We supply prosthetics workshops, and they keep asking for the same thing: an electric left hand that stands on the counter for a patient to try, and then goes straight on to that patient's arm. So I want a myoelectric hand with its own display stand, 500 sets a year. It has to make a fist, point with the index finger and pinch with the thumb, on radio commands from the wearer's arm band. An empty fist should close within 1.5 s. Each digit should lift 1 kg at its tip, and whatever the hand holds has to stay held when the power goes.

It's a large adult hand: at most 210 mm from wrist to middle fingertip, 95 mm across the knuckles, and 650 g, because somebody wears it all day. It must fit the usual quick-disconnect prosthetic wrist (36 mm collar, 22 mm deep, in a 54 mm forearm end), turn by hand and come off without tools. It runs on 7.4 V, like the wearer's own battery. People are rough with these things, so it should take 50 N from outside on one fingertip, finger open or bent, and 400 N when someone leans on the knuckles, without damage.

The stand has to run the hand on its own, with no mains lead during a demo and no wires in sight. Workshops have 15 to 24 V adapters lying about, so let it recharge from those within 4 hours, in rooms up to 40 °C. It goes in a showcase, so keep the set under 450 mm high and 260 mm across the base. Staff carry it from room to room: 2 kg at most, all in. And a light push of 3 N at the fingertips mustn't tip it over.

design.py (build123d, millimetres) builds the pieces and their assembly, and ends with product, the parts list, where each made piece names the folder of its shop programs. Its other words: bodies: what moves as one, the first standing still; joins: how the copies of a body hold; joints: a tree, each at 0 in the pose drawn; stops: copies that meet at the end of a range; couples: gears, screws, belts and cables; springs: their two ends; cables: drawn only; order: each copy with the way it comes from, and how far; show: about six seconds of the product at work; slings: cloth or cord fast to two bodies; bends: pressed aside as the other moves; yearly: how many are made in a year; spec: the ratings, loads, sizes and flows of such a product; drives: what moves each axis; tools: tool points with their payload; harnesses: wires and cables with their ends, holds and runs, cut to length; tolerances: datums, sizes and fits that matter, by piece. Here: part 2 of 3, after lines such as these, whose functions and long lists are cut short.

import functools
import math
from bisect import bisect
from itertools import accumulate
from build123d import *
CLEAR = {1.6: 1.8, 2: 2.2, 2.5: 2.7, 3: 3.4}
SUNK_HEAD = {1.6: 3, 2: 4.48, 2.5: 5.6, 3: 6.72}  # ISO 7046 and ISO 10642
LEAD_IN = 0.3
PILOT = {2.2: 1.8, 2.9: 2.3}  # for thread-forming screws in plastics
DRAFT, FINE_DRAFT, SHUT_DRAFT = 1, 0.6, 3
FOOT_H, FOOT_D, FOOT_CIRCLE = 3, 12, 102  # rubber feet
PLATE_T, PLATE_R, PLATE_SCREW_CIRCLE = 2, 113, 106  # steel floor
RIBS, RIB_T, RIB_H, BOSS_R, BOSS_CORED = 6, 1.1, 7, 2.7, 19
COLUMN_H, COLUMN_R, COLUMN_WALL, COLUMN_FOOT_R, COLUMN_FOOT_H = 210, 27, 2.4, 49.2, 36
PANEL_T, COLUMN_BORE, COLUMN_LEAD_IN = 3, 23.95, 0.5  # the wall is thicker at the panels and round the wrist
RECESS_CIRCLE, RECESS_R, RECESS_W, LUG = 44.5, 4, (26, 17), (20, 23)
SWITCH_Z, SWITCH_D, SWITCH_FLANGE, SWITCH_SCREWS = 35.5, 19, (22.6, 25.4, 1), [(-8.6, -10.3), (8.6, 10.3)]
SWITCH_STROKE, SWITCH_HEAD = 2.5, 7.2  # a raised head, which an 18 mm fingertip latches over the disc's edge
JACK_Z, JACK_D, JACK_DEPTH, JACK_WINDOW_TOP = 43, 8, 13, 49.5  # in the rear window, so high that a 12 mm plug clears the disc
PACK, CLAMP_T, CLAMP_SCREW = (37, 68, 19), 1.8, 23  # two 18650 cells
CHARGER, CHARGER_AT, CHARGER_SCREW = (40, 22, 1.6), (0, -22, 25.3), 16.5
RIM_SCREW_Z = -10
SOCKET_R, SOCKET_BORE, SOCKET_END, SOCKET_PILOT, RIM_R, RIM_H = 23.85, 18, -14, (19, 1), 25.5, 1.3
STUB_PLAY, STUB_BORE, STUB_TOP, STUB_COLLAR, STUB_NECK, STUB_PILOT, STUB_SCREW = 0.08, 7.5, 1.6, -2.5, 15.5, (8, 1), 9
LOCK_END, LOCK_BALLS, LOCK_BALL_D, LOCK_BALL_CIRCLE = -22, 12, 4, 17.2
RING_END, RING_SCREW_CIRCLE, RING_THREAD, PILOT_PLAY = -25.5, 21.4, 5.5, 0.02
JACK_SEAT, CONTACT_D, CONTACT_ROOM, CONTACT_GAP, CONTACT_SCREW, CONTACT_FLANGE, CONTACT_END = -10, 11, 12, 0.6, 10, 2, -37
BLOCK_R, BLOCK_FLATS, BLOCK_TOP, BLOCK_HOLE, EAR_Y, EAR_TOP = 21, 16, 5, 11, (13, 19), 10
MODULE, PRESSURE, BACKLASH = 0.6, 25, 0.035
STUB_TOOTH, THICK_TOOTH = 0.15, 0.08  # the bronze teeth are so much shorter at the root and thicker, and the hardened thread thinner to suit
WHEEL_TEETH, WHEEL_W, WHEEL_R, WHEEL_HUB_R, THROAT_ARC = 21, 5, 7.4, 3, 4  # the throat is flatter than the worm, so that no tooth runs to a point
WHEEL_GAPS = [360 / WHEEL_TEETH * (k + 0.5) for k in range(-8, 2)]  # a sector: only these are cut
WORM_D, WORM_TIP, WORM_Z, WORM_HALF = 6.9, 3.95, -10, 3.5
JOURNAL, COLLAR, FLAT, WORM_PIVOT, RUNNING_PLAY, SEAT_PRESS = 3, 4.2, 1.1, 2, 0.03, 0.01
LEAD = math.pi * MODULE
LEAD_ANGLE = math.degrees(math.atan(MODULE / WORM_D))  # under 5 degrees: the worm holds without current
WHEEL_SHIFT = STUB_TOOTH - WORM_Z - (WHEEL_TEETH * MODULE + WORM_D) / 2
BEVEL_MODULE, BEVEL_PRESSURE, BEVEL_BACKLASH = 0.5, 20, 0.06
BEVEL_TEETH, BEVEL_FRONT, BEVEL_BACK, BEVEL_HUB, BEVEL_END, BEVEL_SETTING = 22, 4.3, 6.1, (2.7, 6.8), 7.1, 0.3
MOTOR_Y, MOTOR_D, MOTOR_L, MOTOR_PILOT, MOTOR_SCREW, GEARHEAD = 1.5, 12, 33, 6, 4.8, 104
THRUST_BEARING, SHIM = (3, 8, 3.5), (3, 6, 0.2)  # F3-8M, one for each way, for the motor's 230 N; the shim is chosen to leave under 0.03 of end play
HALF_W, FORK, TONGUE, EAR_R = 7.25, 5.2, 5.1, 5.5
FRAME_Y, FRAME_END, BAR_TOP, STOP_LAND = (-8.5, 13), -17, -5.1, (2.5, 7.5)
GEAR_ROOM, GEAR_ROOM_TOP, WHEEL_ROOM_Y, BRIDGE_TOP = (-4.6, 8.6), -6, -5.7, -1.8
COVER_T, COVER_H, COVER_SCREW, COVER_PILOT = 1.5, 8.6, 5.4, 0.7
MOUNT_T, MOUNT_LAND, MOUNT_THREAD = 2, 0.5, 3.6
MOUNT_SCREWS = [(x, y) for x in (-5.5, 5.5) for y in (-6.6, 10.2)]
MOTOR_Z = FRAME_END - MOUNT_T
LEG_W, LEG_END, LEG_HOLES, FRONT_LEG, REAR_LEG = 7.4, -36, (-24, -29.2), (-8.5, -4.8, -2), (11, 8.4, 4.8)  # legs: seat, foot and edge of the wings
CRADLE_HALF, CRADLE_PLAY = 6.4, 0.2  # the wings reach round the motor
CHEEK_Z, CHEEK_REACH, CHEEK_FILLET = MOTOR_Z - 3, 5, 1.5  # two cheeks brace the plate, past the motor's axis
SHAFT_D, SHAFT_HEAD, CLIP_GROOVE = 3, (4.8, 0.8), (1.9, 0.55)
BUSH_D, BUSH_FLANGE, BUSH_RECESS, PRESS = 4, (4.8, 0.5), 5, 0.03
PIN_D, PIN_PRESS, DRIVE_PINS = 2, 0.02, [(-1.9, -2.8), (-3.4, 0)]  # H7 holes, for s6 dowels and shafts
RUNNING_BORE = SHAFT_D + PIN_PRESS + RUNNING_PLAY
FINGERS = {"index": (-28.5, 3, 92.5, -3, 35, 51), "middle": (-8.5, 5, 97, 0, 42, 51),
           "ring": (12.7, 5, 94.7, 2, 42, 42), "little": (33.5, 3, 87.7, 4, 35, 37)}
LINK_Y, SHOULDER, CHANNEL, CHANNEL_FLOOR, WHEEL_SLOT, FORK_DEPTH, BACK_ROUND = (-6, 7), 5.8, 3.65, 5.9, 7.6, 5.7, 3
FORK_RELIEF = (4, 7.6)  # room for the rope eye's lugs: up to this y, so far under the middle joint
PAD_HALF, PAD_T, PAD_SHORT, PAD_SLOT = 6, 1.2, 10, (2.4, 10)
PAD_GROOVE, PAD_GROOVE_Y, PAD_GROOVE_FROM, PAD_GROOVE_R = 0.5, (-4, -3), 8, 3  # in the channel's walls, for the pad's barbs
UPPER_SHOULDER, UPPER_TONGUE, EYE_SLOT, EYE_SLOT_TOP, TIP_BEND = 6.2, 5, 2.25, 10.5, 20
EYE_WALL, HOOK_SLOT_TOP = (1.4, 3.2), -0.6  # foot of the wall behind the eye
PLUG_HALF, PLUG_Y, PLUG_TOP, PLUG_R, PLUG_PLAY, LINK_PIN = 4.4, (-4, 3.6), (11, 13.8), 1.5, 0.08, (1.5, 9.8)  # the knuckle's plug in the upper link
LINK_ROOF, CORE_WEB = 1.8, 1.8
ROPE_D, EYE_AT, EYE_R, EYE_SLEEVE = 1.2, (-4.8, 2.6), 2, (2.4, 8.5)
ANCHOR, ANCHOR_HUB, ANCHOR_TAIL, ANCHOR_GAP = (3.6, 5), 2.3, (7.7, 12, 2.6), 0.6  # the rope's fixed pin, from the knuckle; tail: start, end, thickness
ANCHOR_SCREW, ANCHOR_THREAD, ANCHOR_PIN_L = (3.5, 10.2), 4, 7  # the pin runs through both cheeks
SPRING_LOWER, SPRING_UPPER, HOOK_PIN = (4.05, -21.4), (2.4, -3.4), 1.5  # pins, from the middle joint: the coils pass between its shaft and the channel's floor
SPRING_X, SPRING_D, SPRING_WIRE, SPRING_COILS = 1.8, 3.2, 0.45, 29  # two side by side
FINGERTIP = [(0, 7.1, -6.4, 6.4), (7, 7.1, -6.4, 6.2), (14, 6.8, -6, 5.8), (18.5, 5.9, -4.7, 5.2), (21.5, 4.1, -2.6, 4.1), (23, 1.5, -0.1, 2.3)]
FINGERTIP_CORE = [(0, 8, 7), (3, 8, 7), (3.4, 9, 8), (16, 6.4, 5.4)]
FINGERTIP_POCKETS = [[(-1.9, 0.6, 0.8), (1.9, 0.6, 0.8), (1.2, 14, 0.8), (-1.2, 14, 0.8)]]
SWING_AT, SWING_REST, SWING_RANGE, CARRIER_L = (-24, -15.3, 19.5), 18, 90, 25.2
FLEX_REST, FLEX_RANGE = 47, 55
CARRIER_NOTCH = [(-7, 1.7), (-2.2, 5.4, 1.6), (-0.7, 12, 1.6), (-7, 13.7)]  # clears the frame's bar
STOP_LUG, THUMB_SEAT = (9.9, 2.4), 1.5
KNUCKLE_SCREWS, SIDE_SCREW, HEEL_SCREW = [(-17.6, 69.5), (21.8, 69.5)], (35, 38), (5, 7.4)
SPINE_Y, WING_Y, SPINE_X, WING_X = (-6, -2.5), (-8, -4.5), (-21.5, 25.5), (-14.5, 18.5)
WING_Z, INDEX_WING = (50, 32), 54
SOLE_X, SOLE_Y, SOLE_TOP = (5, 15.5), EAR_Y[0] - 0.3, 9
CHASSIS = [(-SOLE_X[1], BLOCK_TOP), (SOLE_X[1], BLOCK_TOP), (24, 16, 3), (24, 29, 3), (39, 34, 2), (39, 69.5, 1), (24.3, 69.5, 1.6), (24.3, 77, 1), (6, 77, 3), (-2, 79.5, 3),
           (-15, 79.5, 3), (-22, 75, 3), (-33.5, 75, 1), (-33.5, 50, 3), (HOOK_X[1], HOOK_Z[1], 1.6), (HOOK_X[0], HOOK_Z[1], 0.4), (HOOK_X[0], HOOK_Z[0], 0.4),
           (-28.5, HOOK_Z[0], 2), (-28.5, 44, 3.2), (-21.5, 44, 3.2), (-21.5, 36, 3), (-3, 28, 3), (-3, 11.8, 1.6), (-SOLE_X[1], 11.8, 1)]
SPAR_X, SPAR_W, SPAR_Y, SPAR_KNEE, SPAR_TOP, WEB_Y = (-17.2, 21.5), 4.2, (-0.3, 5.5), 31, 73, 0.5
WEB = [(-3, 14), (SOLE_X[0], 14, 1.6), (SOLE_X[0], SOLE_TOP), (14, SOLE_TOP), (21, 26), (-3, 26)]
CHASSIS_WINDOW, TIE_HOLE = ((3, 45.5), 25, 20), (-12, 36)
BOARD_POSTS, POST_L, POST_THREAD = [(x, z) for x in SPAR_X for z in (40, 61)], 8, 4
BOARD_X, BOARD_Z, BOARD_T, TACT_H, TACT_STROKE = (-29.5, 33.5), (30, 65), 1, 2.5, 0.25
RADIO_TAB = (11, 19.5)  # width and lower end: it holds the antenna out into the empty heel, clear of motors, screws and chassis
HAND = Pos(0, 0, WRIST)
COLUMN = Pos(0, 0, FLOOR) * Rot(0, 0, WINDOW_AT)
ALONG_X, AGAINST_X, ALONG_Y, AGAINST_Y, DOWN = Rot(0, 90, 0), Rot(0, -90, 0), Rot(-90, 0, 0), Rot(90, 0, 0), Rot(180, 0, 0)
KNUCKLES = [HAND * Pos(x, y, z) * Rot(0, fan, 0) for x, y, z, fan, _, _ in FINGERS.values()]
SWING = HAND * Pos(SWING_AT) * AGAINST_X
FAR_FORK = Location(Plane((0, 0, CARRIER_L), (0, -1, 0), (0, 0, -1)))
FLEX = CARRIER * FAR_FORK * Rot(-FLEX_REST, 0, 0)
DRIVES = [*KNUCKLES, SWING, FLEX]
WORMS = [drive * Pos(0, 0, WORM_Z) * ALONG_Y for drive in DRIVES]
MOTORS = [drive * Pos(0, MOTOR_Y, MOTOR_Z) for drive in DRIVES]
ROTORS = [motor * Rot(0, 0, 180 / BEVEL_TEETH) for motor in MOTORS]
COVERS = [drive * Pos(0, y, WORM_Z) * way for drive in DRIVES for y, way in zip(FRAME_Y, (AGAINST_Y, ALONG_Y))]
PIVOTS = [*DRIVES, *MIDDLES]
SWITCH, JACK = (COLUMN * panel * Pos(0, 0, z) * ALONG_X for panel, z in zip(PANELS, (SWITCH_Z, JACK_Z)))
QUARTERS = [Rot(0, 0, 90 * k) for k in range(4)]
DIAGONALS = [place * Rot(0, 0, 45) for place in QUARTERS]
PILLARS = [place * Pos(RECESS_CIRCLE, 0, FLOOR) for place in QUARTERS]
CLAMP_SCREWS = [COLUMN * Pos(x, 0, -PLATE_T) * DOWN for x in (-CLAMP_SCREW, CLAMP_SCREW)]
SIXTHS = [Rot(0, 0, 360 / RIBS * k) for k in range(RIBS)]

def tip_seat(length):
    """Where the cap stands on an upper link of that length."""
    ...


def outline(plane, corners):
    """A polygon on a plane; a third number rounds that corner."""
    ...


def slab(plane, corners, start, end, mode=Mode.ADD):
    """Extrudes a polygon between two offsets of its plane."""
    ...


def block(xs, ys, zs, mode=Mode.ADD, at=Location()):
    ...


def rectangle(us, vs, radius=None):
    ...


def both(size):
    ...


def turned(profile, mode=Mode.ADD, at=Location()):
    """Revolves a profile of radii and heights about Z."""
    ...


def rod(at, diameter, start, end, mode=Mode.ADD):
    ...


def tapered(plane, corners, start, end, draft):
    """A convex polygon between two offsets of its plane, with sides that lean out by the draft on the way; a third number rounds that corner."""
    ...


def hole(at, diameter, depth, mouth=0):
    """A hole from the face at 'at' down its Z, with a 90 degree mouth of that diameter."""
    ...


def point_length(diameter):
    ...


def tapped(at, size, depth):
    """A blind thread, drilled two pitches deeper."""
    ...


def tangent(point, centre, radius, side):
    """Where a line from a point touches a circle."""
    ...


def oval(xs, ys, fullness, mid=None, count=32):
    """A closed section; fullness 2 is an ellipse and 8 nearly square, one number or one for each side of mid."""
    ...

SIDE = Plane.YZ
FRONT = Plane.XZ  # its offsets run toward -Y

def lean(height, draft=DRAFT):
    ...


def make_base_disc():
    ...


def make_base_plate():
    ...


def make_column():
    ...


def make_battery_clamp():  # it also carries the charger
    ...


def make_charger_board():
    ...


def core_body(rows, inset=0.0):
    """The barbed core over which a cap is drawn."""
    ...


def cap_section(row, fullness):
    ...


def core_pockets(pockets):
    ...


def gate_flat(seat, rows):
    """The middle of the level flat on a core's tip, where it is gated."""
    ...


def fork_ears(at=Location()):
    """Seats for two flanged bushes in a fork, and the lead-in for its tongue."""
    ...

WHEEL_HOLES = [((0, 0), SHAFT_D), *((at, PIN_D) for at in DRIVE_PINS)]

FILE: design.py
def lower_link(length):
    front, back = LINK_Y
    top = (0, length)
    heel, toe, nape, chin = (back, SHOULDER + 1.5), (front + 1.2, SHOULDER), (back, length - FORK_DEPTH - 2), (front, length - 12)
    with BuildPart() as link:
        with BuildSketch(SIDE):
            with BuildLine():
                low, high = (tangent(heel, (0, 0), EAR_R, -1), tangent(toe, (0, 0), EAR_R, 1)), (tangent(chin, top, EAR_R, -1), tangent(nape, top, EAR_R, 1))
                ThreePointArc(low[0], (0, -EAR_R), low[1])
                Polyline(low[1], toe, (front, SHOULDER + 2), chin, high[0])
                ThreePointArc(high[0], (0, length + EAR_R), high[1])
                Polyline(high[1], nape, heel, low[0])
            make_face()
        extrude(amount=HALF_W, both=True)
        slab(Plane.XY, [(-HALF_W, front), (HALF_W, front), (HALF_W, back, BACK_ROUND), (-HALF_W, back, BACK_ROUND)], -10, length + 10, Mode.INTERSECT)
        for side in (-1, 1):
            block((side * TONGUE, side * 10), both(10), (-10, SHOULDER), Mode.SUBTRACT)
        slab(FRONT, rectangle(both(CHANNEL), (-10, WHEEL_SLOT), 2.1), -10, 10, Mode.SUBTRACT)
        block(both(CHANNEL), (-10, CHANNEL_FLOOR), (0, length), Mode.SUBTRACT)
        block(both(FORK), both(10), (length - FORK_DEPTH, length + 10), Mode.SUBTRACT)
        slab(Plane.XY, rectangle(both(FORK), (-12, FORK_RELIEF[0]), 2.1), length - FORK_RELIEF[1], length, Mode.SUBTRACT)
        # the pad's seat ends above the tongue, which keeps its full rim round the drive pins
        slab(FRONT, rectangle(both(PAD_HALF), (SHOULDER, length + 10), 2.1), -front - PAD_T, 10, Mode.SUBTRACT)
        slab(FRONT, rectangle(both(CHANNEL + PAD_GROOVE), (PAD_GROOVE_FROM, length - PAD_SHORT), PAD_GROOVE_R), -PAD_GROOVE_Y[1], -PAD_GROOVE_Y[0], Mode.SUBTRACT)
        fork_ears(Pos(0, 0, length))
        for at, diameter in (*(((TONGUE, *at), d) for at, d in WHEEL_HOLES), ((HALF_W, SPRING_LOWER[0], length + SPRING_LOWER[1]), HOOK_PIN)):
            hole(Pos(at) * ALONG_X, diameter, 2 * HALF_W, diameter + LEAD_IN)
    return link.part


def make_long_link():
    return lower_link(FINGERS["middle"][4])


def make_short_link():
    return lower_link(FINGERS["index"][4])


def link_pad(length):
    """A soft grip pad. Its two barbed rails snap into the link's channel, and it peels off by hand."""
    top, half, slot = length - PAD_SHORT, PAD_HALF - 0.1, PAD_SLOT[0] / 2
    seat, (catch, end), wall = LINK_Y[0] + PAD_T, PAD_GROOVE_Y, CHANNEL - 0.05
    rail = [(wall - 1, seat), (wall, seat), (wall, catch), (wall + PAD_GROOVE, catch), (wall + PAD_GROOVE, catch + 0.3), (wall - 0.1, end - 0.1), (wall - 1, end - 0.1)]
    with BuildPart() as pad:
        slab(FRONT, rectangle(both(half), (SHOULDER + 1.6, top), 0.6), -seat, -LINK_Y[0])
        for side in (-1, 1):
            slab(Plane.XY, [(side * x, y) for x, y in rail], PAD_GROOVE_FROM + PAD_GROOVE_R - 0.4, top - PAD_GROOVE_R + 0.4)
        with BuildSketch(FRONT):
            with Locations((0, top)):
                SlotOverall(2 * PAD_SLOT[1], 2 * slot, rotation=90)
        extrude(amount=10, mode=Mode.SUBTRACT)
    return pad.part


def make_long_pad():
    return link_pad(FINGERS["middle"][4])


def make_short_pad():
    return link_pad(FINGERS["index"][4])


KNUCKLE_HOLES = [(UPPER_TONGUE, (0, 0), SHAFT_D), (UPPER_TONGUE, EYE_AT, PIN_D), (UPPER_TONGUE, SPRING_UPPER, HOOK_PIN), (PLUG_HALF, LINK_PIN, HOOK_PIN)]


def eye_wall(z):
    """The point at that height on the wall behind the rope's eye."""
    return EYE_WALL[0] - lean(z - EYE_WALL[1], TIP_BEND), z


def make_middle_knuckle():
    """It carries the middle joint's shaft and pins, so that the rope's force stays in metal: 590 N shear its lugs with 33 MPa."""
    top = UPPER_SHOULDER
    with BuildPart() as knuckle:
        slab(Plane.XY, rectangle(both(PLUG_HALF), PLUG_Y, PLUG_R), top, PLUG_TOP[1])
        slab(SIDE, [(PLUG_Y[1], top), (PLUG_Y[0], top), *((y, z, 0.8) for y, z in zip(PLUG_Y, PLUG_TOP))], *both(UPPER_TONGUE), Mode.INTERSECT)
        slab(SIDE, [(-5.9, top, 1), (-7.4, 4, 2), (-7.4, 0.9, 2), (-4.2, -5.3, 4.5), (6.2, -5.3, 2), (6.2, top)], *both(UPPER_TONGUE))
        slab(SIDE, [(-8, 15), eye_wall(15), EYE_WALL, (8, EYE_WALL[1]), (8, -7), (-8, -7)], *both(EYE_SLOT), Mode.SUBTRACT)
        block(both(CHANNEL), both(8), (-7, HOOK_SLOT_TOP), Mode.SUBTRACT)  # for the springs' hooks
        for half, at, diameter in KNUCKLE_HOLES:
            hole(Pos(half, *at) * ALONG_X, diameter, 2 * half, diameter + LEAD_IN)
    return knuckle.part


def upper_body(length):
    seat = tip_seat(length)
    root = Pos(0, 0, UPPER_SHOULDER) * oval(both(HALF_W), (-6.5, 6.8), 4, count=24)
    waist = Pos(0, 0, (UPPER_SHOULDER + seat.position.Z) / 2) * Rot(TIP_BEND / 2.5, 0, 0) * oval(both(7.2), (-6.3, 6.7), 3.4, count=24)
    with BuildPart() as body:
        add(Solid.make_loft([root, waist, seat * cap_section(FINGERTIP[0], 3)]))
        add(seat * core_body(FINGERTIP_CORE).cut(*core_pockets(FINGERTIP_POCKETS)))
        block(both(10), both(10), (0, 5), Mode.SUBTRACT, Pos(gate_flat(seat, FINGERTIP_CORE)))
    return body.part


def upper_room(length):
    """The socket for the knuckle's plug, which runs on up the link, and the notch for the rope's eye."""
    mouth = rectangle(both(PLUG_HALF + PLUG_PLAY), (PLUG_Y[0] - PLUG_PLAY, PLUG_Y[1] + PLUG_PLAY), PLUG_R)
    with BuildPart() as room:
        add(tapered(Plane.XY, mouth, UPPER_SHOULDER, length, -FINE_DRAFT))
        block(both(10), both(30), (-LINK_ROOF, 40), Mode.SUBTRACT, tip_seat(length))
        add(tapered(Plane.XY, rectangle(both(EYE_SLOT + 0.1), (-8, 0)), EYE_SLOT_TOP, UPPER_SHOULDER, SHUT_DRAFT))
    return room.part


def upper_link(length):
    """A hollow link on the knuckle's plug; one cross pin is driven out to change it."""
    with BuildPart() as link:
        add(upper_body(length))
        add(upper_room(length), mode=Mode.SUBTRACT)
        rod(Pos(0, *LINK_PIN) * ALONG_X, HOOK_PIN, *both(HALF_W + 1), Mode.SUBTRACT)
    return link.part


def make_long_upper():
    return upper_link(FINGERS["middle"][5])


def make_ring_upper():
    return upper_link(FINGERS["ring"][5])


def make_little_upper():
    return upper_link(FINGERS["little"][5])


# The drive module, the same in all six joints

def flank(teeth, module, pressure, backlash, shift=0.0, steps=5):
    """One flank of an involute tooth from root to tip: radius, and angle from the tooth's middle."""
    pitch = teeth * module / 2
    base = pitch * math.cos(math.radians(pressure))

    def involute(r):
        angle = math.acos(min(base / r, 1))
        return math.tan(angle) - angle

    half = (math.pi * module / 2 + 2 * shift * math.tan(math.radians(pressure)) - backlash) / 2 / pitch + involute(pitch)
    return [(r, half - involute(r)) for r in (pitch + shift + module * (2.35 * k / steps - 1.25) for k in range(steps + 1))]


def hob_shift(z):
    """How far the hob, fed straight in at the wheel's middle, stands out from the pitch circle at z."""
    radius = WORM_D / 2 + 1.25 * MODULE - STUB_TOOTH
    return WHEEL_SHIFT + radius - math.sqrt(radius ** 2 - z ** 2)


def wheel_gap(z):
    """Section of one tooth space of the worm wheel."""
    twist = math.degrees(z * math.tan(math.radians(LEAD_ANGLE)) / (WHEEL_TEETH * MODULE / 2))
    side = flank(WHEEL_TEETH, MODULE, PRESSURE, BACKLASH - THICK_TOOTH, hob_shift(z))
    return tooth_space(*([Vector(r, 0, z).rotate(Axis.Z, twist + way * (180 / WHEEL_TEETH - math.degrees(a))) for r, a in side] for way in (-1, 1)))


def tooth_space(left, right):
    over = Edge.make_three_point_arc(left[-1], (left[-1] + right[-1]) / 2 + Vector(0.15, 0), right[-1])
    return Wire([Edge.make_spline(left), over, Edge.make_spline(right[::-1]), Edge.make_line(right[0], left[0])])


THROAT_R = MODULE - WORM_Z - WORM_D / 2
WHEEL_BORES = [(Pos(-z, y, WHEEL_W / 2), diameter) for (y, z), diameter in WHEEL_HOLES]


def wheel_blank():
    ends = [Vector(2 * WHEEL_R, 0).rotate(Axis.Z, angle) for angle in WHEEL_GAPS[::3]]
    with BuildPart() as blank:
        with BuildSketch() as sector:
            Circle(WHEEL_R)
            Polygon((0, 0), *ends, align=None, mode=Mode.INTERSECT)
            Circle(WHEEL_HUB_R)
            fillet(sector.vertices().sort_by_distance((0, 0, 0))[:2], 1.6)
        extrude(amount=WHEEL_W / 2, both=True)
        Torus(THROAT_R + THROAT_ARC, THROAT_ARC, rotation=(0, 0, 120), mode=Mode.SUBTRACT)
    return blank.part


def make_worm_wheel():  # throated, so that it bears on the worm along lines
    space = Solid.make_loft([wheel_gap((WHEEL_W + 0.2) * k / 6) for k in range(-3, 4)])
    with BuildPart() as wheel:
        add(wheel_blank())
        add([space.rotate(Axis.Z, angle) for angle in WHEEL_GAPS], mode=Mode.SUBTRACT)
        for place, diameter in WHEEL_BORES:
            hole(place, diameter, WHEEL_W, diameter + LEAD_IN)
    return wheel.part


WORM_ENDS = (FRAME_Y[0] - COVER_T + 0.1, FRAME_Y[1] + COVER_T - 0.1)
THRUST_SEATS = (FRAME_Y[0] + COVER_PILOT, FRAME_Y[1] - COVER_PILOT)
WORM_STEPS = (THRUST_SEATS[0] + 0.2, THRUST_SEATS[1] - 0.2)
WORM_SHOULDERS = (THRUST_SEATS[0] + THRUST_BEARING[2], MOTOR_Y + BEVEL_FRONT)
WORM_ROOT = WORM_D / 2 - 1.25 * MODULE
WORM_GAP = LEAD / 2 + BACKLASH + THICK_TOOTH + 2 * (STUB_TOOTH - 1.25 * MODULE) * math.tan(math.radians(PRESSURE))


def worm_profile(stock=0.0):
    r, pivot = JOURNAL / 2 + stock, (WORM_PIVOT - RUNNING_PLAY) / 2 + stock
    (start, end), (first, last), (front, back) = WORM_ENDS, WORM_STEPS, WORM_SHOULDERS
    return [(0, start), (pivot - 0.2, start), (pivot, start + 0.2), (pivot, first), (r - LEAD_IN, first), (r, first + LEAD_IN), (r, front - stock), (COLLAR / 2, front - stock),
            (COLLAR / 2, -WORM_HALF), (WORM_TIP, -WORM_HALF + 0.5), (WORM_TIP, WORM_HALF - 0.5), (COLLAR / 2, WORM_HALF), (COLLAR / 2, back), (r, back),
            (r, last - LEAD_IN), (r - LEAD_IN, last), (pivot, last), (pivot, end - 0.2), (pivot - 0.2, end), (0, end)]


def make_worm():
    outer = WORM_TIP + 0.1
    wide = WORM_GAP / 2 + (outer - WORM_ROOT) * math.tan(math.radians(PRESSURE))
    section = outline(Plane.XZ, [(WORM_ROOT, -WORM_GAP / 2), (outer, -wide), (outer, wide), (WORM_ROOT, WORM_GAP / 2)])
    turn = Solid.sweep(section, Wire([Edge.make_helix(LEAD, LEAD, WORM_D / 2)]), is_frenet=True)
    with BuildPart() as worm:
        turned(worm_profile(), at=Rot(0, 0, 50))
        for k in range(-3, 3):
            add(Pos(0, 0, (k + 0.25) * LEAD) * turn, mode=Mode.SUBTRACT)
        block((FLAT, 3), both(3), (WORM_SHOULDERS[1], WORM_ENDS[1]), Mode.SUBTRACT)
    return worm.part


BEVEL_BORE = JOURNAL + 0.04


def make_bevel_gear():  # the cone's apex is the origin
    pitch = BEVEL_TEETH * BEVEL_MODULE / 2
    tip = pitch + BEVEL_MODULE / math.sqrt(2), pitch - BEVEL_MODULE / math.sqrt(2)
    spur = flank(BEVEL_TEETH * math.sqrt(2), BEVEL_MODULE, BEVEL_PRESSURE, BEVEL_BACKLASH)

    def on_back_cone(r, angle, way):
        return Vector(r / math.sqrt(2), 0, r / math.sqrt(2) - 2 * pitch).rotate(Axis.Z, way * (180 / BEVEL_TEETH - math.degrees(angle) * math.sqrt(2)))

    def gap(size):
        return tooth_space(*([on_back_cone(r, a, way) * size for r, a in spur] for way in (-1, 1)))

    space = Solid.make_loft([gap(0.7), gap(1.2)], ruled=True)
    with BuildPart() as gear:
        turned([(0, -BEVEL_FRONT), (BEVEL_FRONT * tip[0] / tip[1], -BEVEL_FRONT), (tip[0], -tip[1]), (tip[0], -BEVEL_BACK), (BEVEL_HUB[0] + 0.05, -BEVEL_BACK),
                (BEVEL_HUB[0], -BEVEL_HUB[1]), (COLLAR / 2, -BEVEL_END), (0, -BEVEL_END)])
        add([space.rotate(Axis.Z, 360 * (k + 0.5) / BEVEL_TEETH) for k in range(BEVEL_TEETH)], mode=Mode.SUBTRACT)
        with BuildSketch():
            Circle(BEVEL_BORE / 2)
            with Locations((FLAT + 0.02, 0)):
                Rectangle(2, 4, align=(Align.MIN, Align.CENTER), mode=Mode.SUBTRACT)
        extrude(amount=-BEVEL_END, mode=Mode.SUBTRACT)
        for face in (Pos(0, 0, -BEVEL_FRONT), Pos(0, 0, -BEVEL_END) * DOWN):
            hole(face, 2, 1, BEVEL_BORE + LEAD_IN)
    return gear.part


def make_knuckle_frame():
    front, back = FRAME_Y
    nape, (toe, land) = (back, -0.6), ((y, SHOULDER) for y in STOP_LAND)  # the open link's shoulders lie on this land, where the encoder is zeroed
    crown = tangent(toe, (0, 0), EAR_R, 1)
    with BuildPart() as frame:
        with BuildSketch(SIDE) as side:
            with BuildLine():
                Polyline((-EAR_R, 0), (-EAR_R, BAR_TOP), (front, BAR_TOP), (front, FRAME_END), (back, FRAME_END), nape, land, toe, crown)
                RadiusArc((-EAR_R, 0), crown, EAR_R)
            make_face()
            fillet([side.vertices().sort_by_distance((*corner, 0))[0] for corner in ((-EAR_R, BAR_TOP), land)], 1.6)
        extrude(amount=HALF_W, both=True)
        slab(SIDE, rectangle(GEAR_ROOM, (FRAME_END - 3, GEAR_ROOM_TOP), 2.1), -10, 10, Mode.SUBTRACT)
        block(both(FORK), both(15), (BRIDGE_TOP, 10), Mode.SUBTRACT)
        for y, floor in ((-15, BAR_TOP), (WHEEL_ROOM_Y, WORM_Z)):
            slab(Plane.XY, rectangle(both(FORK), (y, GEAR_ROOM[1]), 2.1), floor, 0, Mode.SUBTRACT)
        fork_ears()
        for x in both(ANCHOR_SCREW[0]):
            tapped(Pos(x, ANCHOR_SCREW[1], BRIDGE_TOP), 1.6, ANCHOR_THREAD)
        rod(Pos(0, 0, WORM_Z) * ALONG_Y, THRUST_BEARING[1], -15, 15, Mode.SUBTRACT)  # seats of two F3-8M bearings and of the covers' pilots
        hole(Pos(0, back, WORM_Z) * ALONG_Y, THRUST_BEARING[1] - 0.1, 1, THRUST_BEARING[1] + 2 * LEAD_IN)
        hole(Pos(0, front, WORM_Z) * AGAINST_Y, THRUST_BEARING[1] - 0.1, 1, THRUST_BEARING[1] + 2 * LEAD_IN)
        for x in both(COVER_SCREW):
            rod(Pos(x, 0, WORM_Z) * ALONG_Y, 1.6, -15, 15, Mode.SUBTRACT)
        for x, y in MOUNT_SCREWS:
            tapped(Pos(x, y, FRAME_END) * DOWN, 1.6, MOUNT_THREAD)
    return frame.part


def make_bearing_cover():  # bronze: it backs a thrust bearing, and the worm's pivot turns in it
    with BuildPart() as cover:
        slab(Plane.XY, rectangle(both(HALF_W), both(COVER_H / 2), 2.5), 0, COVER_T)
        rod(Location(), THRUST_BEARING[1] - PILOT_PLAY, -COVER_PILOT, 0)
        hole(Pos(0, 0, -COVER_PILOT) * DOWN, WORM_PIVOT, COVER_PILOT + COVER_T, WORM_PIVOT + LEAD_IN)
        for x in both(COVER_SCREW):
            hole(Pos(x, 0, COVER_T), CLEAR[1.6], COVER_T, SUNK_HEAD[1.6])
    return cover.part


def motor_plate(leg):
    """Its leg is a channel round the motor, rebated for the screws' heads and their driver. 50 N on a fingertip bend it with 165 MPa at the upper screw."""
    seat, foot, edge = leg
    reach = MOTOR_Y - math.copysign(CHEEK_REACH, seat)
    wing = [(LEG_W / 2, seat), (LEG_W / 2, foot, 2.1), (CRADLE_HALF, foot), (CRADLE_HALF, edge)]
    with BuildPart() as mount:
        slab(Plane.XY, [*wing, *((-x, *rest) for x, *rest in wing[::-1])], LEG_END, MOTOR_Z)
        slab(SIDE, [(foot, LEG_END), (edge, LEG_END), (edge, CHEEK_Z, CHEEK_FILLET), (reach, CHEEK_Z), (reach, MOTOR_Z), (foot, MOTOR_Z)], *both(CRADLE_HALF))
        block(both(HALF_W), (foot, reach), (CHEEK_Z, MOTOR_Z))
        rod(Pos(0, MOTOR_Y), MOTOR_D + 2 * CRADLE_PLAY, LEG_END, MOTOR_Z, Mode.SUBTRACT)
        slab(Plane.XY, rectangle(both(HALF_W), FRAME_Y, 1), MOTOR_Z, FRAME_END)
        block(both(HALF_W), (GEAR_ROOM[0] + 0.03, GEAR_ROOM[1] - 0.03), (FRAME_END, FRAME_END + MOUNT_LAND))  # pilot between the frame's walls
        under = Pos(0, MOTOR_Y, MOTOR_Z) * DOWN
        hole(under, MOTOR_PILOT, 3, MOTOR_PILOT + 2 * LEAD_IN)
        for x, y in MOUNT_SCREWS:
            hole(Pos(x, y, MOTOR_Z) * DOWN, CLEAR[1.6], 3)
        for x in both(MOTOR_SCREW):
            hole(Pos(x, MOTOR_Y, FRAME_END + MOUNT_LAND), CLEAR[1.6], 3, SUNK_HEAD[1.6])
        for z in LEG_HOLES:
            rod(Pos(0, 0, z) * ALONG_Y, 2, -15, 15, Mode.SUBTRACT)
    return mount.part


def make_motor_mount():
    return motor_plate(FRONT_LEG)


def make_swing_mount():
    return motor_plate(REAR_LEG)


SHAFT_R, CLIP_AT = (SHAFT_D + PIN_PRESS) / 2, -HALF_W - 0.1
SHAFT_END = CLIP_AT - CLIP_GROOVE[1] - 0.7
SHAFT_PROFILE = [(0, SHAFT_END), (SHAFT_R - LEAD_IN, SHAFT_END), (SHAFT_R, SHAFT_END + LEAD_IN), (SHAFT_R, -CLIP_AT), (SHAFT_HEAD[0] / 2, -CLIP_AT),
                 (SHAFT_HEAD[0] / 2, SHAFT_HEAD[1] - CLIP_AT - 0.4), (SHAFT_HEAD[0] / 2 - 0.4, SHAFT_HEAD[1] - CLIP_AT), (0, SHAFT_HEAD[1] - CLIP_AT)]


def make_pivot_shaft():  # hardened, ground and pressed into its link, so that it turns in bronze only
    with BuildPart() as shaft:
        turned(SHAFT_PROFILE)
        turned(rectangle((CLIP_GROOVE[0] / 2, 2), (CLIP_AT - CLIP_GROOVE[1], CLIP_AT)), Mode.SUBTRACT)  # DIN 6799 1.9
    return shaft.part


BUSH_L, BUSH_R, BUSH_BORE = 2, (BUSH_D + PRESS) / 2, RUNNING_BORE + 0.02  # the bore closes by 0.015 as the bush is pressed in
BUSH_PROFILE = [(BUSH_BORE / 2, 0), (BUSH_FLANGE[0] / 2, 0), (BUSH_FLANGE[0] / 2, BUSH_FLANGE[1]), (BUSH_R, BUSH_FLANGE[1]),
                (BUSH_R, BUSH_L - LEAD_IN), (BUSH_R - 0.1, BUSH_L), (BUSH_BORE / 2, BUSH_L)]


def make_pivot_bush():
    with BuildPart() as bush:
        turned(BUSH_PROFILE)
    return bush.part


TAIL_Z = (BRIDGE_TOP + ANCHOR_GAP, BRIDGE_TOP + ANCHOR_GAP + ANCHOR_TAIL[2])
ANCHOR_HALF, WHEEL_ROOM, TAIL_HOLE = CHANNEL - 0.05, WHEEL_W / 2 + 0.05, 2


def make_rope_anchor():
    """A bronze stirrup astride the wheel, in which the knuckle shaft turns. Two screws draw its tail down on a set screw,
    which sets the middle joint 3.5 degrees either way."""
    (start, end, _), (low, high) = ANCHOR_TAIL, TAIL_Z
    ahead = Vector(ANCHOR).normalized().rotate(Axis.Z, math.degrees(math.acos((ANCHOR_HUB - EYE_R) / math.hypot(*ANCHOR))))
    with BuildPart() as anchor:
        with BuildSketch(SIDE) as side:
            Polygon((0, low), (end, low), (end, high), (start - 0.2, high), tangent((start - 0.2, high), ANCHOR, EYE_R, 1),
                    Vector(ANCHOR) + ahead * EYE_R, ahead * ANCHOR_HUB, align=None)
            Circle(ANCHOR_HUB)
            with Locations(ANCHOR):
                Circle(EYE_R)
            fillet([side.vertices().sort_by_distance((*corner, 0))[0] for corner in ((ANCHOR_HUB, low), (start, high))], 1.6)
        extrude(amount=TONGUE, both=True)
        for xs in ((-6, -ANCHOR_HALF), both(WHEEL_ROOM), (ANCHOR_HALF, 6)):
            block(xs, (-5, start), both(10), Mode.SUBTRACT)
        for at, diameter in (((0, 0), RUNNING_BORE), (ANCHOR, PIN_D)):
            hole(Pos(ANCHOR_HALF, *at) * ALONG_X, diameter, 2 * ANCHOR_HALF, diameter + LEAD_IN)
        for x in (*both(ANCHOR_SCREW[0]), 0):
            hole(Pos(x, ANCHOR_SCREW[1], high), TAIL_HOLE, high - low)
    return anchor.part


EYE_PROFILE = [(0, -EYE_SLEEVE[1]), (EYE_SLEEVE[0] / 2 - 0.2, -EYE_SLEEVE[1]), (EYE_SLEEVE[0] / 2, 0.2 - EYE_SLEEVE[1]), (EYE_SLEEVE[0] / 2, -EYE_R - 0.2),
               (EYE_R, -1.3), (EYE_R, 1.2), (1.2, EYE_R), (0, EYE_R)]
EYE_BORE, EYE_GRIP = PIN_D + 0.1, (ROPE_D + 0.1, 6.8)


def make_rope_eye():
    end, (bore, depth) = -EYE_SLEEVE[1], EYE_GRIP
    with BuildPart() as eye:
        turned(EYE_PROFILE, at=Rot(0, 0, 90))
        rod(ALONG_X, EYE_BORE, -3, 3, Mode.SUBTRACT)
        # the rope is swaged into the sleeve
        turned([(0, end), (bore / 2, end), (bore / 2, end + depth), (0, end + depth + point_length(bore))], Mode.SUBTRACT)
    return eye.part


# The hooks bear on the far sides of their pins; lengths are between the hooks' wire centres.
# Each of the two pulls with 2 N open and 6 N shut, when its hooks bear 1090 MPa. They hold the joint open with 8 N mm, four times what its weight asks.
HOOK_REACH = (HOOK_PIN + SPRING_WIRE) / 2
SPRING_L = math.dist(SPRING_LOWER, SPRING_UPPER) + 2 * HOOK_REACH
SPRING = Plane((0, *SPRING_LOWER), (1, 0, 0), Vector(0, *SPRING_UPPER) - Vector(0, *SPRING_LOWER)).location * Pos(0, 0, -HOOK_REACH) * Rot(0, 0, 90)
SPRING_FREE = (SPRING_COILS + 2) * SPRING_WIRE + 2 * (HOOK_PIN + 0.1)  # half loops


def make_return_spring():
    with BuildPart() as spring:
        turned(rectangle((SPRING_D / 2 - SPRING_WIRE, SPRING_D / 2), (0, SPRING_L)))
        for z in (HOOK_REACH, SPRING_L - HOOK_REACH):
            rod(Pos(0, 0, z) * ALONG_Y, HOOK_PIN, *both(SPRING_D), Mode.SUBTRACT)
    return spring.part


CARRIER_FORKS = [(Location(), Rot(-SWING_REST, 0, 0)), (FAR_FORK, Rot(-FLEX_REST, 0, 0))]
CARRIER_HOLES = [(fork * rest * Pos(TONGUE, *at) * ALONG_X, diameter) for fork, rest in CARRIER_FORKS for at, diameter in WHEEL_HOLES]

def make_thumb_carrier():  # two forks at right angles
    with BuildPart() as carrier:
        block(both(TONGUE), both(TONGUE), (0, CARRIER_L))
        for fork, rest in CARRIER_FORKS:
            rod(fork * ALONG_X, 2 * TONGUE, *both(TONGUE))
            # the lug lies on the frame's bridge when the joint is open, where the encoder is zeroed
            stop = fork * rest * Pos(0, 0, BRIDGE_TOP)
            slab(Plane(stop * SIDE.location), [(0, 0), (STOP_LUG[0], 0, 0.4), (*STOP_LUG, 1), (0, 2 * STOP_LUG[1])], *both(TONGUE))
            slab(Plane(fork * SIDE.location), CARRIER_NOTCH, -6, 6, Mode.SUBTRACT)
            block(both(WHEEL_ROOM), both(11), (-11, WHEEL_SLOT), Mode.SUBTRACT, fork)
        for place, diameter in CARRIER_HOLES:
            hole(place, diameter, 2 * TONGUE, diameter + LEAD_IN)
    return carrier.part


# Chassis and wrist

LEG_FLOOR, GROOVE_HALF, GROOVE_NECK = 2.5, LEG_W / 2 + 0.03, MOTOR_Z - 2
SWING_GROOVE = [(GROOVE_HALF + 0.6, REAR_LEG[0] - 0.7), (GROOVE_HALF, REAR_LEG[0])]  # half width and floor; its mouth clears the leg's fillets
LEG_SCREWS = [*(knuckle * Pos(0, FRONT_LEG[0] - LEG_FLOOR, z) * AGAINST_Y for knuckle in KNUCKLES for z in LEG_HOLES),
              *(SWING * Pos(0, WEB_Y - SWING_AT[1], z) * ALONG_Y for z in LEG_HOLES)]
STUB_SCREWS = [Pos(x, y) for x in both(STUB_SCREW) for y in both(STUB_SCREW)]


def spar(x):
    """Outline of the spar that ends at x; it leans in and widens toward its foot."""
    side = math.copysign(1, x)
    inner, outer = abs(x) - SPAR_W / 2, abs(x) + SPAR_W / 2
    corners = [(SOLE_X[0], BLOCK_TOP), (SOLE_X[1], BLOCK_TOP), (SOLE_X[1], SOLE_TOP + 1, 3.1), (outer, SPAR_KNEE - 3, 10), (outer, SPAR_TOP, 1), (inner, SPAR_TOP, 1),
               (inner, SPAR_KNEE, 10), (SOLE_X[0], SOLE_TOP)]
    return [(side * u, *rest) for u, *rest in corners]


def make_chassis():
    with BuildPart() as chassis:
        slab(FRONT, CHASSIS, -SPINE_Y[1], -WING_Y[0])
        # the wings of the outer fingers stand forward of the spine
        slab(FRONT, [(WING_X[0], 90), (WING_X[0], WING_Z[0], 3.2), (-50, WING_Z[0]), (-50, 0), (50, 0), (50, WING_Z[1]), (WING_X[1], WING_Z[1], 3.2), (WING_X[1], 90)],
             -SPINE_Y[0], 10, Mode.SUBTRACT)
        slab(FRONT, rectangle((-50, SPINE_X[0]), (INDEX_WING, 90), 3.2), 0, -WING_Y[1], Mode.SUBTRACT)
        block((SPINE_X[1], 50), (WING_Y[1], 0), (20, 90), Mode.SUBTRACT)
        block(both(SOLE_X[1]), (-SOLE_Y, SPINE_Y[1]), (BLOCK_TOP, SOLE_TOP))
        for x in SPAR_X:
            slab(FRONT, spar(x), -SPAR_Y[1], -SPINE_Y[1])
            block(sorted(math.copysign(u, x) for u in SOLE_X), (SPINE_Y[1], SOLE_Y), (BLOCK_TOP, SOLE_TOP))
        slab(FRONT, WEB, -WEB_Y, -SPINE_Y[1])
        for x, z in KNUCKLE_SCREWS:
            rod(Pos(x, 0, z) * ALONG_Y, SPAR_W, SPINE_Y[1], SPAR_Y[1])
        slab(FRONT, [(-25, 11.8), (-3, 11.8, 1.6), (-3, 28, 3), (-21.5, 36), (-25, 36)], -SPAR_Y[0], 10, Mode.SUBTRACT)
        (x, z), w, h = CHASSIS_WINDOW
        slab(FRONT, rectangle((x - w / 2, x + w / 2), (z - h / 2, z + h / 2), 5), 0, 10, Mode.SUBTRACT)
        # the legs' grooves widen under the motor plates and the heads of their screws
        half = [(GROOVE_HALF, LEG_END - 1.7, 1.6), (GROOVE_HALF, GROOVE_NECK), (HALF_W + 0.5, GROOVE_NECK, 1.6), (HALF_W + 0.5, -10)]
        groove = [*half, *((-x, *rest) for x, *rest in half[::-1])]
        for knuckle in KNUCKLES:
            slab(Plane(HAND.inverse() * knuckle * FRONT.location), groove, 0, -FRONT_LEG[0], Mode.SUBTRACT)
        for width, floor in SWING_GROOVE:
            slab(Plane(HAND.inverse() * SWING * FRONT.location), rectangle(both(width), (LEG_END - 1.7, -10), 1.6), -floor, 0, Mode.SUBTRACT)
        for seat in LEG_SCREWS:
            hole(HAND.inverse() * seat, CLEAR[2], 6, SUNK_HEAD[2])
        for spots, diameter in (([TIE_HOLE], CLEAR[2.5]), (KNUCKLE_SCREWS, CLEAR[2]), ([SIDE_SCREW], 2)):
            for x, z in spots:
                rod(Pos(x, 0, z) * ALONG_Y, diameter, -10, 10, Mode.SUBTRACT)
        for x, z in BOARD_POSTS:
            tapped(Pos(x, SPAR_Y[1], z) * ALONG_Y, 2, POST_THREAD)
        for place in STUB_SCREWS:
            rod(place, CLEAR[3], BLOCK_TOP, SOLE_TOP, Mode.SUBTRACT)
    return chassis.part


def make_wrist_block():  # the chassis's sole lies between its ears
    with BuildPart() as base:
        rod(Location(), 2 * BLOCK_R, STUB_TOP, BLOCK_TOP)
        block(both(BLOCK_FLATS), both(BLOCK_R + 1), (0, EAR_TOP), Mode.INTERSECT)
        rod(Location(), 2 * STUB_BORE - 0.06, STUB_TOP - 1, STUB_TOP)  # pilot in the stub
        for side in (-1, 1):
            ys = sorted(side * y for y in EAR_Y)
            block((HEEL_SCREW[0] - 3, HEEL_SCREW[0] + 3), ys, (BLOCK_TOP, EAR_TOP))
            rod(Pos(HEEL_SCREW[0], 0, HEEL_SCREW[1]) * ALONG_Y, 2, *ys, Mode.SUBTRACT)
        rod(Location(), BLOCK_HOLE, 0, BLOCK_TOP, Mode.SUBTRACT)
        for place in STUB_SCREWS:
            rod(place, CLEAR[3], 0, BLOCK_TOP, Mode.SUBTRACT)
    return base.part


STUB_R, STUB_END, PILOT_R = SOCKET_BORE - STUB_PLAY / 2, SOCKET_END - STUB_PILOT[1], STUB_PILOT[0] - PILOT_PLAY / 2
STUB_OUTSIDE = [(PILOT_R - LEAD_IN, STUB_END), (PILOT_R, STUB_END + LEAD_IN), (PILOT_R, SOCKET_END), (STUB_NECK, SOCKET_END), (STUB_NECK, STUB_COLLAR - 1.5),
                (STUB_R, STUB_COLLAR), (STUB_R, STUB_TOP - LEAD_IN), (STUB_R - LEAD_IN, STUB_TOP)]
STUB_INSIDE = [(STUB_BORE + LEAD_IN, STUB_TOP), (STUB_BORE, STUB_TOP - LEAD_IN), (STUB_BORE, JACK_SEAT), (CONTACT_ROOM / 2, JACK_SEAT), (CONTACT_ROOM / 2, STUB_END)]


def make_wrist_stub():
    """Four screws clamp it between the chassis and the coupling's lock. Its collar runs in the socket's mouth and shares the hand's tilt with the lock."""
    with BuildPart() as stub:
        turned(STUB_OUTSIDE + STUB_INSIDE)
        for place in STUB_SCREWS:
            rod(place, CLEAR[3], SOCKET_END, STUB_TOP, Mode.SUBTRACT)
    return stub.part


SOCKET_OUTSIDE = [(SOCKET_R - LEAD_IN, SOCKET_END), (SOCKET_R, SOCKET_END + LEAD_IN), (SOCKET_R, 0), (RIM_R, 0), (RIM_R, RIM_H - LEAD_IN), (RIM_R - LEAD_IN, RIM_H)]
SOCKET_STEP = SOCKET_END + SOCKET_PILOT[1] + 0.2
SOCKET_INSIDE = [(SOCKET_BORE + 0.5, RIM_H), (SOCKET_BORE, RIM_H - 0.5), (SOCKET_BORE, SOCKET_STEP), (SOCKET_PILOT[0], SOCKET_STEP), (SOCKET_PILOT[0], SOCKET_END)]
RING_SCREWS = [place * Pos(RING_SCREW_CIRCLE, 0) for place in DIAGONALS]


def make_wrist_socket():  # on the stand, it takes the place of a forearm's lamination ring
    with BuildPart() as socket:
        turned(SOCKET_OUTSIDE + SOCKET_INSIDE, at=Rot(0, 0, 20))
        for place in QUARTERS:
            rod(place * Pos(0, 0, RIM_SCREW_Z) * ALONG_X, 2.5, 10, 25, Mode.SUBTRACT)
        for place in RING_SCREWS:
            tapped(place * Pos(0, 0, SOCKET_END) * DOWN, 2.5, RING_THREAD)
    return socket.part


BOARD_OUTLINE = [(-x, z, 1) for x, z in ((BOARD_X[1], BOARD_Z[0]), (BOARD_X[0] + RADIO_TAB[0], BOARD_Z[0]), (BOARD_X[0] + RADIO_TAB[0], RADIO_TAB[1]),
                                         (BOARD_X[0], RADIO_TAB[1]), (BOARD_X[0], BOARD_Z[1]), (BOARD_X[1], BOARD_Z[1]))]


def make_control_board():  # its x is the hand's -x
    with BuildPart() as board:
        slab(Plane.XY, BOARD_OUTLINE, 0, BOARD_T)
        for x, z in BOARD_POSTS:
            rod(Pos(-x, z), CLEAR[2], 0, BOARD_T, Mode.SUBTRACT)
    return board.part


# Bought parts

def make_gearmotor():
    r = MOTOR_D / 2
    with BuildPart() as motor:
        turned([(0, -MOTOR_L), (r - 0.5, -MOTOR_L), (r - 0.2, 0.3 - MOTOR_L), (r - 0.2, 3.5 - MOTOR_L), (r, 3.5 - MOTOR_L), (r, -13.4), (r - 0.3, -13.2), (r, -13), (r, 0),
                (MOTOR_PILOT / 2 - 0.015, 0), (MOTOR_PILOT / 2 - 0.015, 1.5), (JOURNAL / 2 + 0.02, 1.5), (JOURNAL / 2 + 0.02, -4), (0, -4)])
        for x in both(MOTOR_SCREW):
            hole(Pos(x, 0), 1.6, 3.5)
    return motor.part


APEX = WORM_Z - MOTOR_Z


def make_motor_shaft():  # its gear is slid to a gauge and bonded there, which sets the backlash
    with BuildPart() as shaft:
        rod(Location(), JOURNAL, -3.95, APEX - BEVEL_FRONT)
        block((FLAT, 3), both(3), (APEX - BEVEL_END - BEVEL_SETTING, APEX), Mode.SUBTRACT)
    return shaft.part


@functools.cache
def screw(kind, d, length):
    """A cap, pan, button, countersunk or set screw; the origin is under its head, or on top of the last two."""
    r = d / 2
    if kind == "sunk":
        head, top = [(r, r - SUNK_HEAD[d] / 2), (SUNK_HEAD[d] / 2, 0)], 0
    elif kind == "set":
        head, top = [(r, 0)], 0
    else:
        across, top = {("cap", 1.6): (3, 1.6), ("cap", 2): (3.8, 2), ("cap", 2.5): (4.5, 2.5), ("cap", 3): (5.5, 3), ("pan", 2): (4, 1.6),
                       ("pan", 2.2): (4.2, 1.8), ("pan", 2.9): (5.5, 2.4), ("button", 3): (5.7, 1.65)}[kind, d]
        head = [(r, 0), (across / 2, 0), (across / 2, top, 0.1 * top if kind == "cap" else 0.75 * top)]
    point = (0.1 * d, 0.8 * d) if d in PILOT else (0.76 * r, 0.12 * d)
    with BuildPart() as part:
        turned([(0, -length), (point[0], -length), (r, point[1] - length), *head, (0, top)])
        with BuildSketch(Plane.XY.offset(top)):
            RegularPolygon({"cap": 0.4, "set": 0.22}.get(kind, 0.32) * d, 6, major_radius=False)
        extrude(amount=-0.44 * d, mode=Mode.SUBTRACT)
    return part.part


@functools.cache
def ring(bore, outside, width):
    with BuildPart() as part:
        turned(rectangle((bore / 2, outside / 2), (0, width)))
    return part.part


@functools.cache
def thrust_washers(bore, outside, height):
    """A thrust ball bearing on its seat: the shaft washer with the caged balls, and the housing washer."""
    washer, r, rim = 0.3 * height, (bore - SEAT_PRESS) / 2, outside / 2 - 0.1
    with BuildPart() as moving:
        turned([(r, height), (rim, height), (rim, height - washer), (rim - 0.2, height - washer), (rim - 0.2, washer + 0.03), (r + 0.1, washer + 0.03),
                (r + 0.1, height - washer), (r, height - washer)])
    return moving.part, ring(bore + 0.2, outside, washer)


@functools.cache
def dowel(diameter, length):
    """Ground oversize, to be pressed into a reamed hole of that diameter."""
    with BuildPart() as pin:
        rod(Location(), diameter + PIN_PRESS, 0, length)
        chamfer(pin.edges().filter_by(GeomType.CIRCLE), 0.2)
    return pin.part


@functools.cache
def spring_pin(length):
    with BuildPart() as pin:
        turned([(0.45, 0), (0.6, 0), (HOOK_PIN / 2, 0.3), (HOOK_PIN / 2, length - 0.3), (0.6, length), (0.45, length)])
    return pin.part


def make_e_clip():
    with BuildPart() as clip:
        add(ring(CLIP_GROOVE[0], 4.5, 0.5))
        block((0, 3), both(0.8), (0, 1), Mode.SUBTRACT)
    return clip.part


RACE_Z = (SOCKET_END + LOCK_END) / 2


def make_wrist_lock():
    """The coupling's half on the hand, with its ring of locking balls. Its ratchet and its release cam are inside."""
    with BuildPart() as lock:
        turned([(CONTACT_ROOM / 2, LOCK_END), (STUB_R - 0.8, LOCK_END), (STUB_R, LOCK_END + 0.8), (STUB_R, SOCKET_END - LEAD_IN), (STUB_R - LEAD_IN, SOCKET_END),
                (STUB_PILOT[0], SOCKET_END), (STUB_PILOT[0], STUB_END - 0.2), (CONTACT_ROOM / 2, STUB_END - 0.2)], at=Rot(0, 0, 180 / LOCK_BALLS))
        with Locations((0, 0, RACE_Z)), PolarLocations(LOCK_BALL_CIRCLE, LOCK_BALLS):
            Sphere(LOCK_BALL_D / 2, rotation=(0, 0, 180))
        for place in STUB_SCREWS:
            rod(place, 3, LOCK_END, SOCKET_END, Mode.SUBTRACT)
    return lock.part


def make_coupling_ring():  # the coupling's half in the forearm, with the balls' race
    (pilot, height), floor = SOCKET_PILOT, LOCK_END - 0.05
    pilot -= PILOT_PLAY / 2
    with BuildPart() as race:
        turned([(CONTACT_D / 2, RING_END), (SOCKET_R - 0.7, RING_END), (SOCKET_R - 0.2, RING_END + 0.5), (SOCKET_R - 0.2, SOCKET_END), (pilot, SOCKET_END),
                (pilot, SOCKET_END + height - LEAD_IN), (pilot - LEAD_IN, SOCKET_END + height), (SOCKET_BORE, SOCKET_END + height), (SOCKET_BORE, floor), (CONTACT_D / 2, floor)])
        with Locations((0, 0, RACE_Z)):
            Torus(LOCK_BALL_CIRCLE, LOCK_BALL_D / 2 + RUNNING_PLAY, mode=Mode.SUBTRACT)
        for place in RING_SCREWS:
            rod(place, CLEAR[2.5], RING_END, SOCKET_END, Mode.SUBTRACT)
        for x in both(CONTACT_SCREW):
            rod(Pos(x, 0), 2, RING_END, floor, Mode.SUBTRACT)
    return race.part


JACK_FLOOR, CONTACT_PIN_R, CONTACT_PLAY = -2.9, 3.5, 0.2  # the play allows for the nylon's swelling in warmth and damp
BRUSH_D, BRUSH_PITCH, BRUSH_PRESS = 0.8, 1.2, 0.01


def make_contact_plug():  # centred by the coupling ring's bore, and clear of the jack's face and floor
    r, shoulder, tip = (CONTACT_D - PILOT_PLAY) / 2, JACK_SEAT - CONTACT_GAP, JACK_FLOOR - CONTACT_GAP
    with BuildPart() as plug:
        with BuildSketch(Plane.XY.offset(RING_END)):
            SlotOverall(2 * CONTACT_SCREW + 7, 16)
        extrude(amount=-CONTACT_FLANGE)
        turned([(0, CONTACT_END), (7, CONTACT_END), (7, RING_END), (r, RING_END), (r, shoulder - 1), (CONTACT_PIN_R, shoulder), (CONTACT_PIN_R, tip - 1), (CONTACT_PIN_R - 1, tip), (0, tip)])
        for x in both(CONTACT_SCREW):
            hole(Pos(x, 0, RING_END), CLEAR[2], CONTACT_FLANGE)
    return plug.part


def make_contact_jack():
    r, bore = STUB_BORE - 0.015, CONTACT_PIN_R + CONTACT_PLAY / 2
    with BuildPart() as jack:
        turned([(bore, JACK_SEAT), (r - LEAD_IN, JACK_SEAT), (r, JACK_SEAT + LEAD_IN), (r, -0.5), (STUB_BORE - 0.5, 0), (0, 0), (0, JACK_FLOOR), (bore, JACK_FLOOR)])
        for k, place in enumerate(DIAGONALS, 1):  # a sprung wire brush bears on each of the plug's rings
            rod(place * Pos(CONTACT_PIN_R + BRUSH_D / 2 - BRUSH_PRESS, 0, JACK_SEAT + k * BRUSH_PITCH) * ALONG_Y, BRUSH_D, *both(CONTACT_PIN_R))
    return jack.part


def make_standoff():
    with BuildPart() as post:
        with BuildSketch():
            RegularPolygon(2, 6, major_radius=False, rotation=30)
        extrude(amount=POST_L)
        rod(Location(), 2, -3, 0)
        hole(Pos(0, 0, POST_L), 2, 5)
    return post.part


def make_tact_switch():
    with BuildPart() as switch:
        block(both(2.1), both(1.6), (0, 1.7))
        rod(Location(), 2.3, 0.5, 1.7, Mode.SUBTRACT)
    return switch.part


def make_tact_plunger():
    with BuildPart() as plunger:
        rod(Location(), 2.2, 0.5 + TACT_STROKE, TACT_H)
    return plunger.part


def make_battery():
    with BuildPart() as pack:
        slab(FRONT, rectangle(both(PACK[0] / 2), (0, PACK[2]), 9), *both(PACK[1] / 2))
    return pack.part


SWITCH_TABS, SWITCH_DEPTH = both(4.75), 37


def make_power_switch():
    with BuildPart() as switch:
        turned([(0, -30), (8.5, -30), (8.5, -16), (SWITCH_D / 2, -16), (SWITCH_D / 2, 0), (11, 0), (11, 3), (10, 4), (0, 4)])
        slab(Plane.XY, rectangle(both(SWITCH_FLANGE[0] / 2), both(SWITCH_FLANGE[1] / 2), 2), 0, SWITCH_FLANGE[2])
        rod(Location(), 14.6, -8, 4, Mode.SUBTRACT)
        for at in SWITCH_SCREWS:
            rod(Pos(at), 2.4, 0, SWITCH_FLANGE[2], Mode.SUBTRACT)
        for y in SWITCH_TABS:
            block(both(1.4), (y - 0.25, y + 0.25), (-SWITCH_DEPTH, -30))
    return switch.part


def make_power_button():
    with BuildPart() as button:
        turned([(0, SWITCH_STROKE - 8), (7.25, SWITCH_STROKE - 8), (7.25, SWITCH_HEAD, 0.5), (0, SWITCH_HEAD)])
    return button.part


def make_charge_socket():
    with BuildPart() as socket:
        turned([(0, -JACK_DEPTH), (3.25, -JACK_DEPTH), (3.25, -8), (JACK_D / 2, -8), (JACK_D / 2, 0), (5, 0), (5, 2), (2.85, 2), (2.85, -8), (1, -8), (1, 1), (0, 1)])
    return socket.part


def nut(d, across, height):
    with BuildPart() as part:
        with BuildSketch():
            RegularPolygon(across / 2, 6, major_radius=False, rotation=30)
            Circle(d / 2, mode=Mode.SUBTRACT)
        extrude(amount=height)
    return part.part


@functools.cache
def insert(d, length):
    with BuildPart() as part:
        turned(rectangle((d / 2, d / 2 + 0.5), (-length, 0)))
    return part.part


def make_foot():
    with BuildPart() as foot:
        rod(Location(), FOOT_D, -FOOT_H, 0)
    return foot.part


def copies(piece, places):
    return [place * piece for place in places]


def across(places, y, z, length):
    """Places of pins that lie along the joints' axes."""
    return [place * Pos(-length / 2, y, z) * ALONG_X for place in places]


if __name__ == "__main__":
    thrust_seats = [bore * Pos(0, 0, y) * facing for bore in WORMS for y, facing in zip(THRUST_SEATS, (Location(), DOWN))]
    bevels = [place for worm, rotor in zip(WORMS, ROTORS) for place in (worm * Pos(0, 0, MOTOR_Y) * DOWN, rotor * Pos(0, 0, APEX))]
    assembly = Compound(children=[
        Location() * make_base_disc(),  # Base disc-1
        Pos(0, 0, FOOT_H) * make_base_plate(),  # Base plate-1
        *copies(screw("pan", 2.9, 9.5), [p * Pos(PLATE_SCREW_CIRCLE, 0, FOOT_H) * DOWN for p in SIXTHS]),  # Plate screw
        *copies(make_foot(), [p * Rot(0, 0, 180 / RIBS) * Pos(FOOT_CIRCLE, 0, FOOT_H) for p in SIXTHS]),  # Foot
        *copies(nut(3, 5.5, LUG[0]), PILLARS),  # Pillar
        *copies(screw("button", 3, 8), [p * Pos(0, 0, -PLATE_T) * DOWN for p in PILLARS]),  # Pillar screw
        COLUMN * make_column(),  # Column-1
        *copies(screw("button", 3, 8), [p * Pos(0, 0, LUG[1]) for p in PILLARS]),  # Column screw
        COLUMN * make_battery(),  # Battery-1
        COLUMN * make_battery_clamp(),  # Battery clamp-1
        *copies(screw("pan", 2.9, 9.5), CLAMP_SCREWS),  # Clamp screw
        COLUMN * Pos(CHARGER_AT) * make_charger_board(),  # Charger board-1
        *copies(screw("pan", 2.2, 6.5), [COLUMN * Pos(CHARGER_AT) * Pos(x, 0, CHARGER[2]) for x in both(CHARGER_SCREW)]),  # Charger screw
        SWITCH * make_power_switch(),  # Power switch-1
        SWITCH * make_power_button(),  # Power button-1
        *copies(screw("pan", 2.2, 6.5), [SWITCH * Pos(*at, SWITCH_FLANGE[2]) for at in SWITCH_SCREWS]),  # Switch screw
        JACK * make_charge_socket(),  # Charge socket-1
        JACK * Pos(0, 0, -PANEL_T - 2) * nut(JACK_D, 11, 2),  # Socket nut-1
        HAND * make_wrist_socket(),  # Wrist socket-1
        *copies(screw("sunk", 2.5, 8), [HAND * p * Pos(COLUMN_R, 0, RIM_SCREW_Z) * ALONG_X for p in QUARTERS]),  # Rim screw
        HAND * make_wrist_stub(),  # Wrist stub-1
        HAND * make_wrist_lock(),  # Wrist lock-1
        HAND * make_coupling_ring(),  # Coupling ring-1
        *copies(screw("cap", 2.5, 16), [HAND * p * Pos(0, 0, RING_END) * DOWN for p in RING_SCREWS]),  # Ring screw
        HAND * make_contact_plug(),  # Contact plug-1
        HAND * make_contact_jack(),  # Contact jack-1
        *copies(screw("cap", 2, 5), [HAND * Pos(x, 0, RING_END - CONTACT_FLANGE) * DOWN for x in both(CONTACT_SCREW)]),  # Contact screw
        HAND * make_wrist_block(),  # Wrist block-1
        *copies(screw("cap", 3, 30), [HAND * p * Pos(0, 0, SOLE_TOP) for p in STUB_SCREWS]),  # Stub screw
        HAND * make_chassis(),  # Chassis-1
        *copies(make_knuckle_frame(), DRIVES),  # Knuckle frame
        *copies(make_motor_mount(), [*KNUCKLES, FLEX]),  # Motor mount
        SWING * make_swing_mount(),  # Swing mount-1
        *copies(screw("cap", 1.6, 5), [p * Pos(x, y, MOTOR_Z) * DOWN for p in DRIVES for x, y in MOUNT_SCREWS]),  # Mount screw
        *copies(screw("sunk", 2, 6), LEG_SCREWS[:-2]),  # Leg screw
        *copies(screw("sunk", 2, 8), LEG_SCREWS[-2:]),  # Swing screw
        *copies(make_gearmotor(), MOTORS),  # Gearmotor
        *copies(make_motor_shaft(), ROTORS),  # Motor shaft
        *copies(screw("sunk", 1.6, 5), [p * Pos(x, 0, MOUNT_T + MOUNT_LAND) for p in MOTORS for x in both(MOTOR_SCREW)]),  # Motor screw
        *copies(make_bevel_gear(), bevels),  # Bevel gear
        *copies(make_worm(), WORMS),  # Worm
        *copies(thrust_washers(*THRUST_BEARING)[0], thrust_seats),  # Thrust shaft washer
        *copies(thrust_washers(*THRUST_BEARING)[1], thrust_seats),  # Thrust housing washer
        *copies(ring(*SHIM), [p * Pos(0, 0, MOTOR_Y + BEVEL_END) for p in WORMS]),  # Worm shim
        *copies(make_bearing_cover(), COVERS),  # Bearing cover
        *copies(screw("sunk", 1.6, 5), [p * Pos(x, 0, COVER_T) for p in COVERS for x in both(COVER_SCREW)]),  # Cover screw
        *copies(make_worm_wheel(), [p * ALONG_X for p in DRIVES]),  # Worm wheel
        *copies(dowel(PIN_D, 10), [p for drive in DRIVES for at in DRIVE_PINS for p in across([drive], *at, 10)]),  # Drive pin
        *copies(make_pivot_shaft(), [p * ALONG_X for p in PIVOTS]),  # Pivot shaft
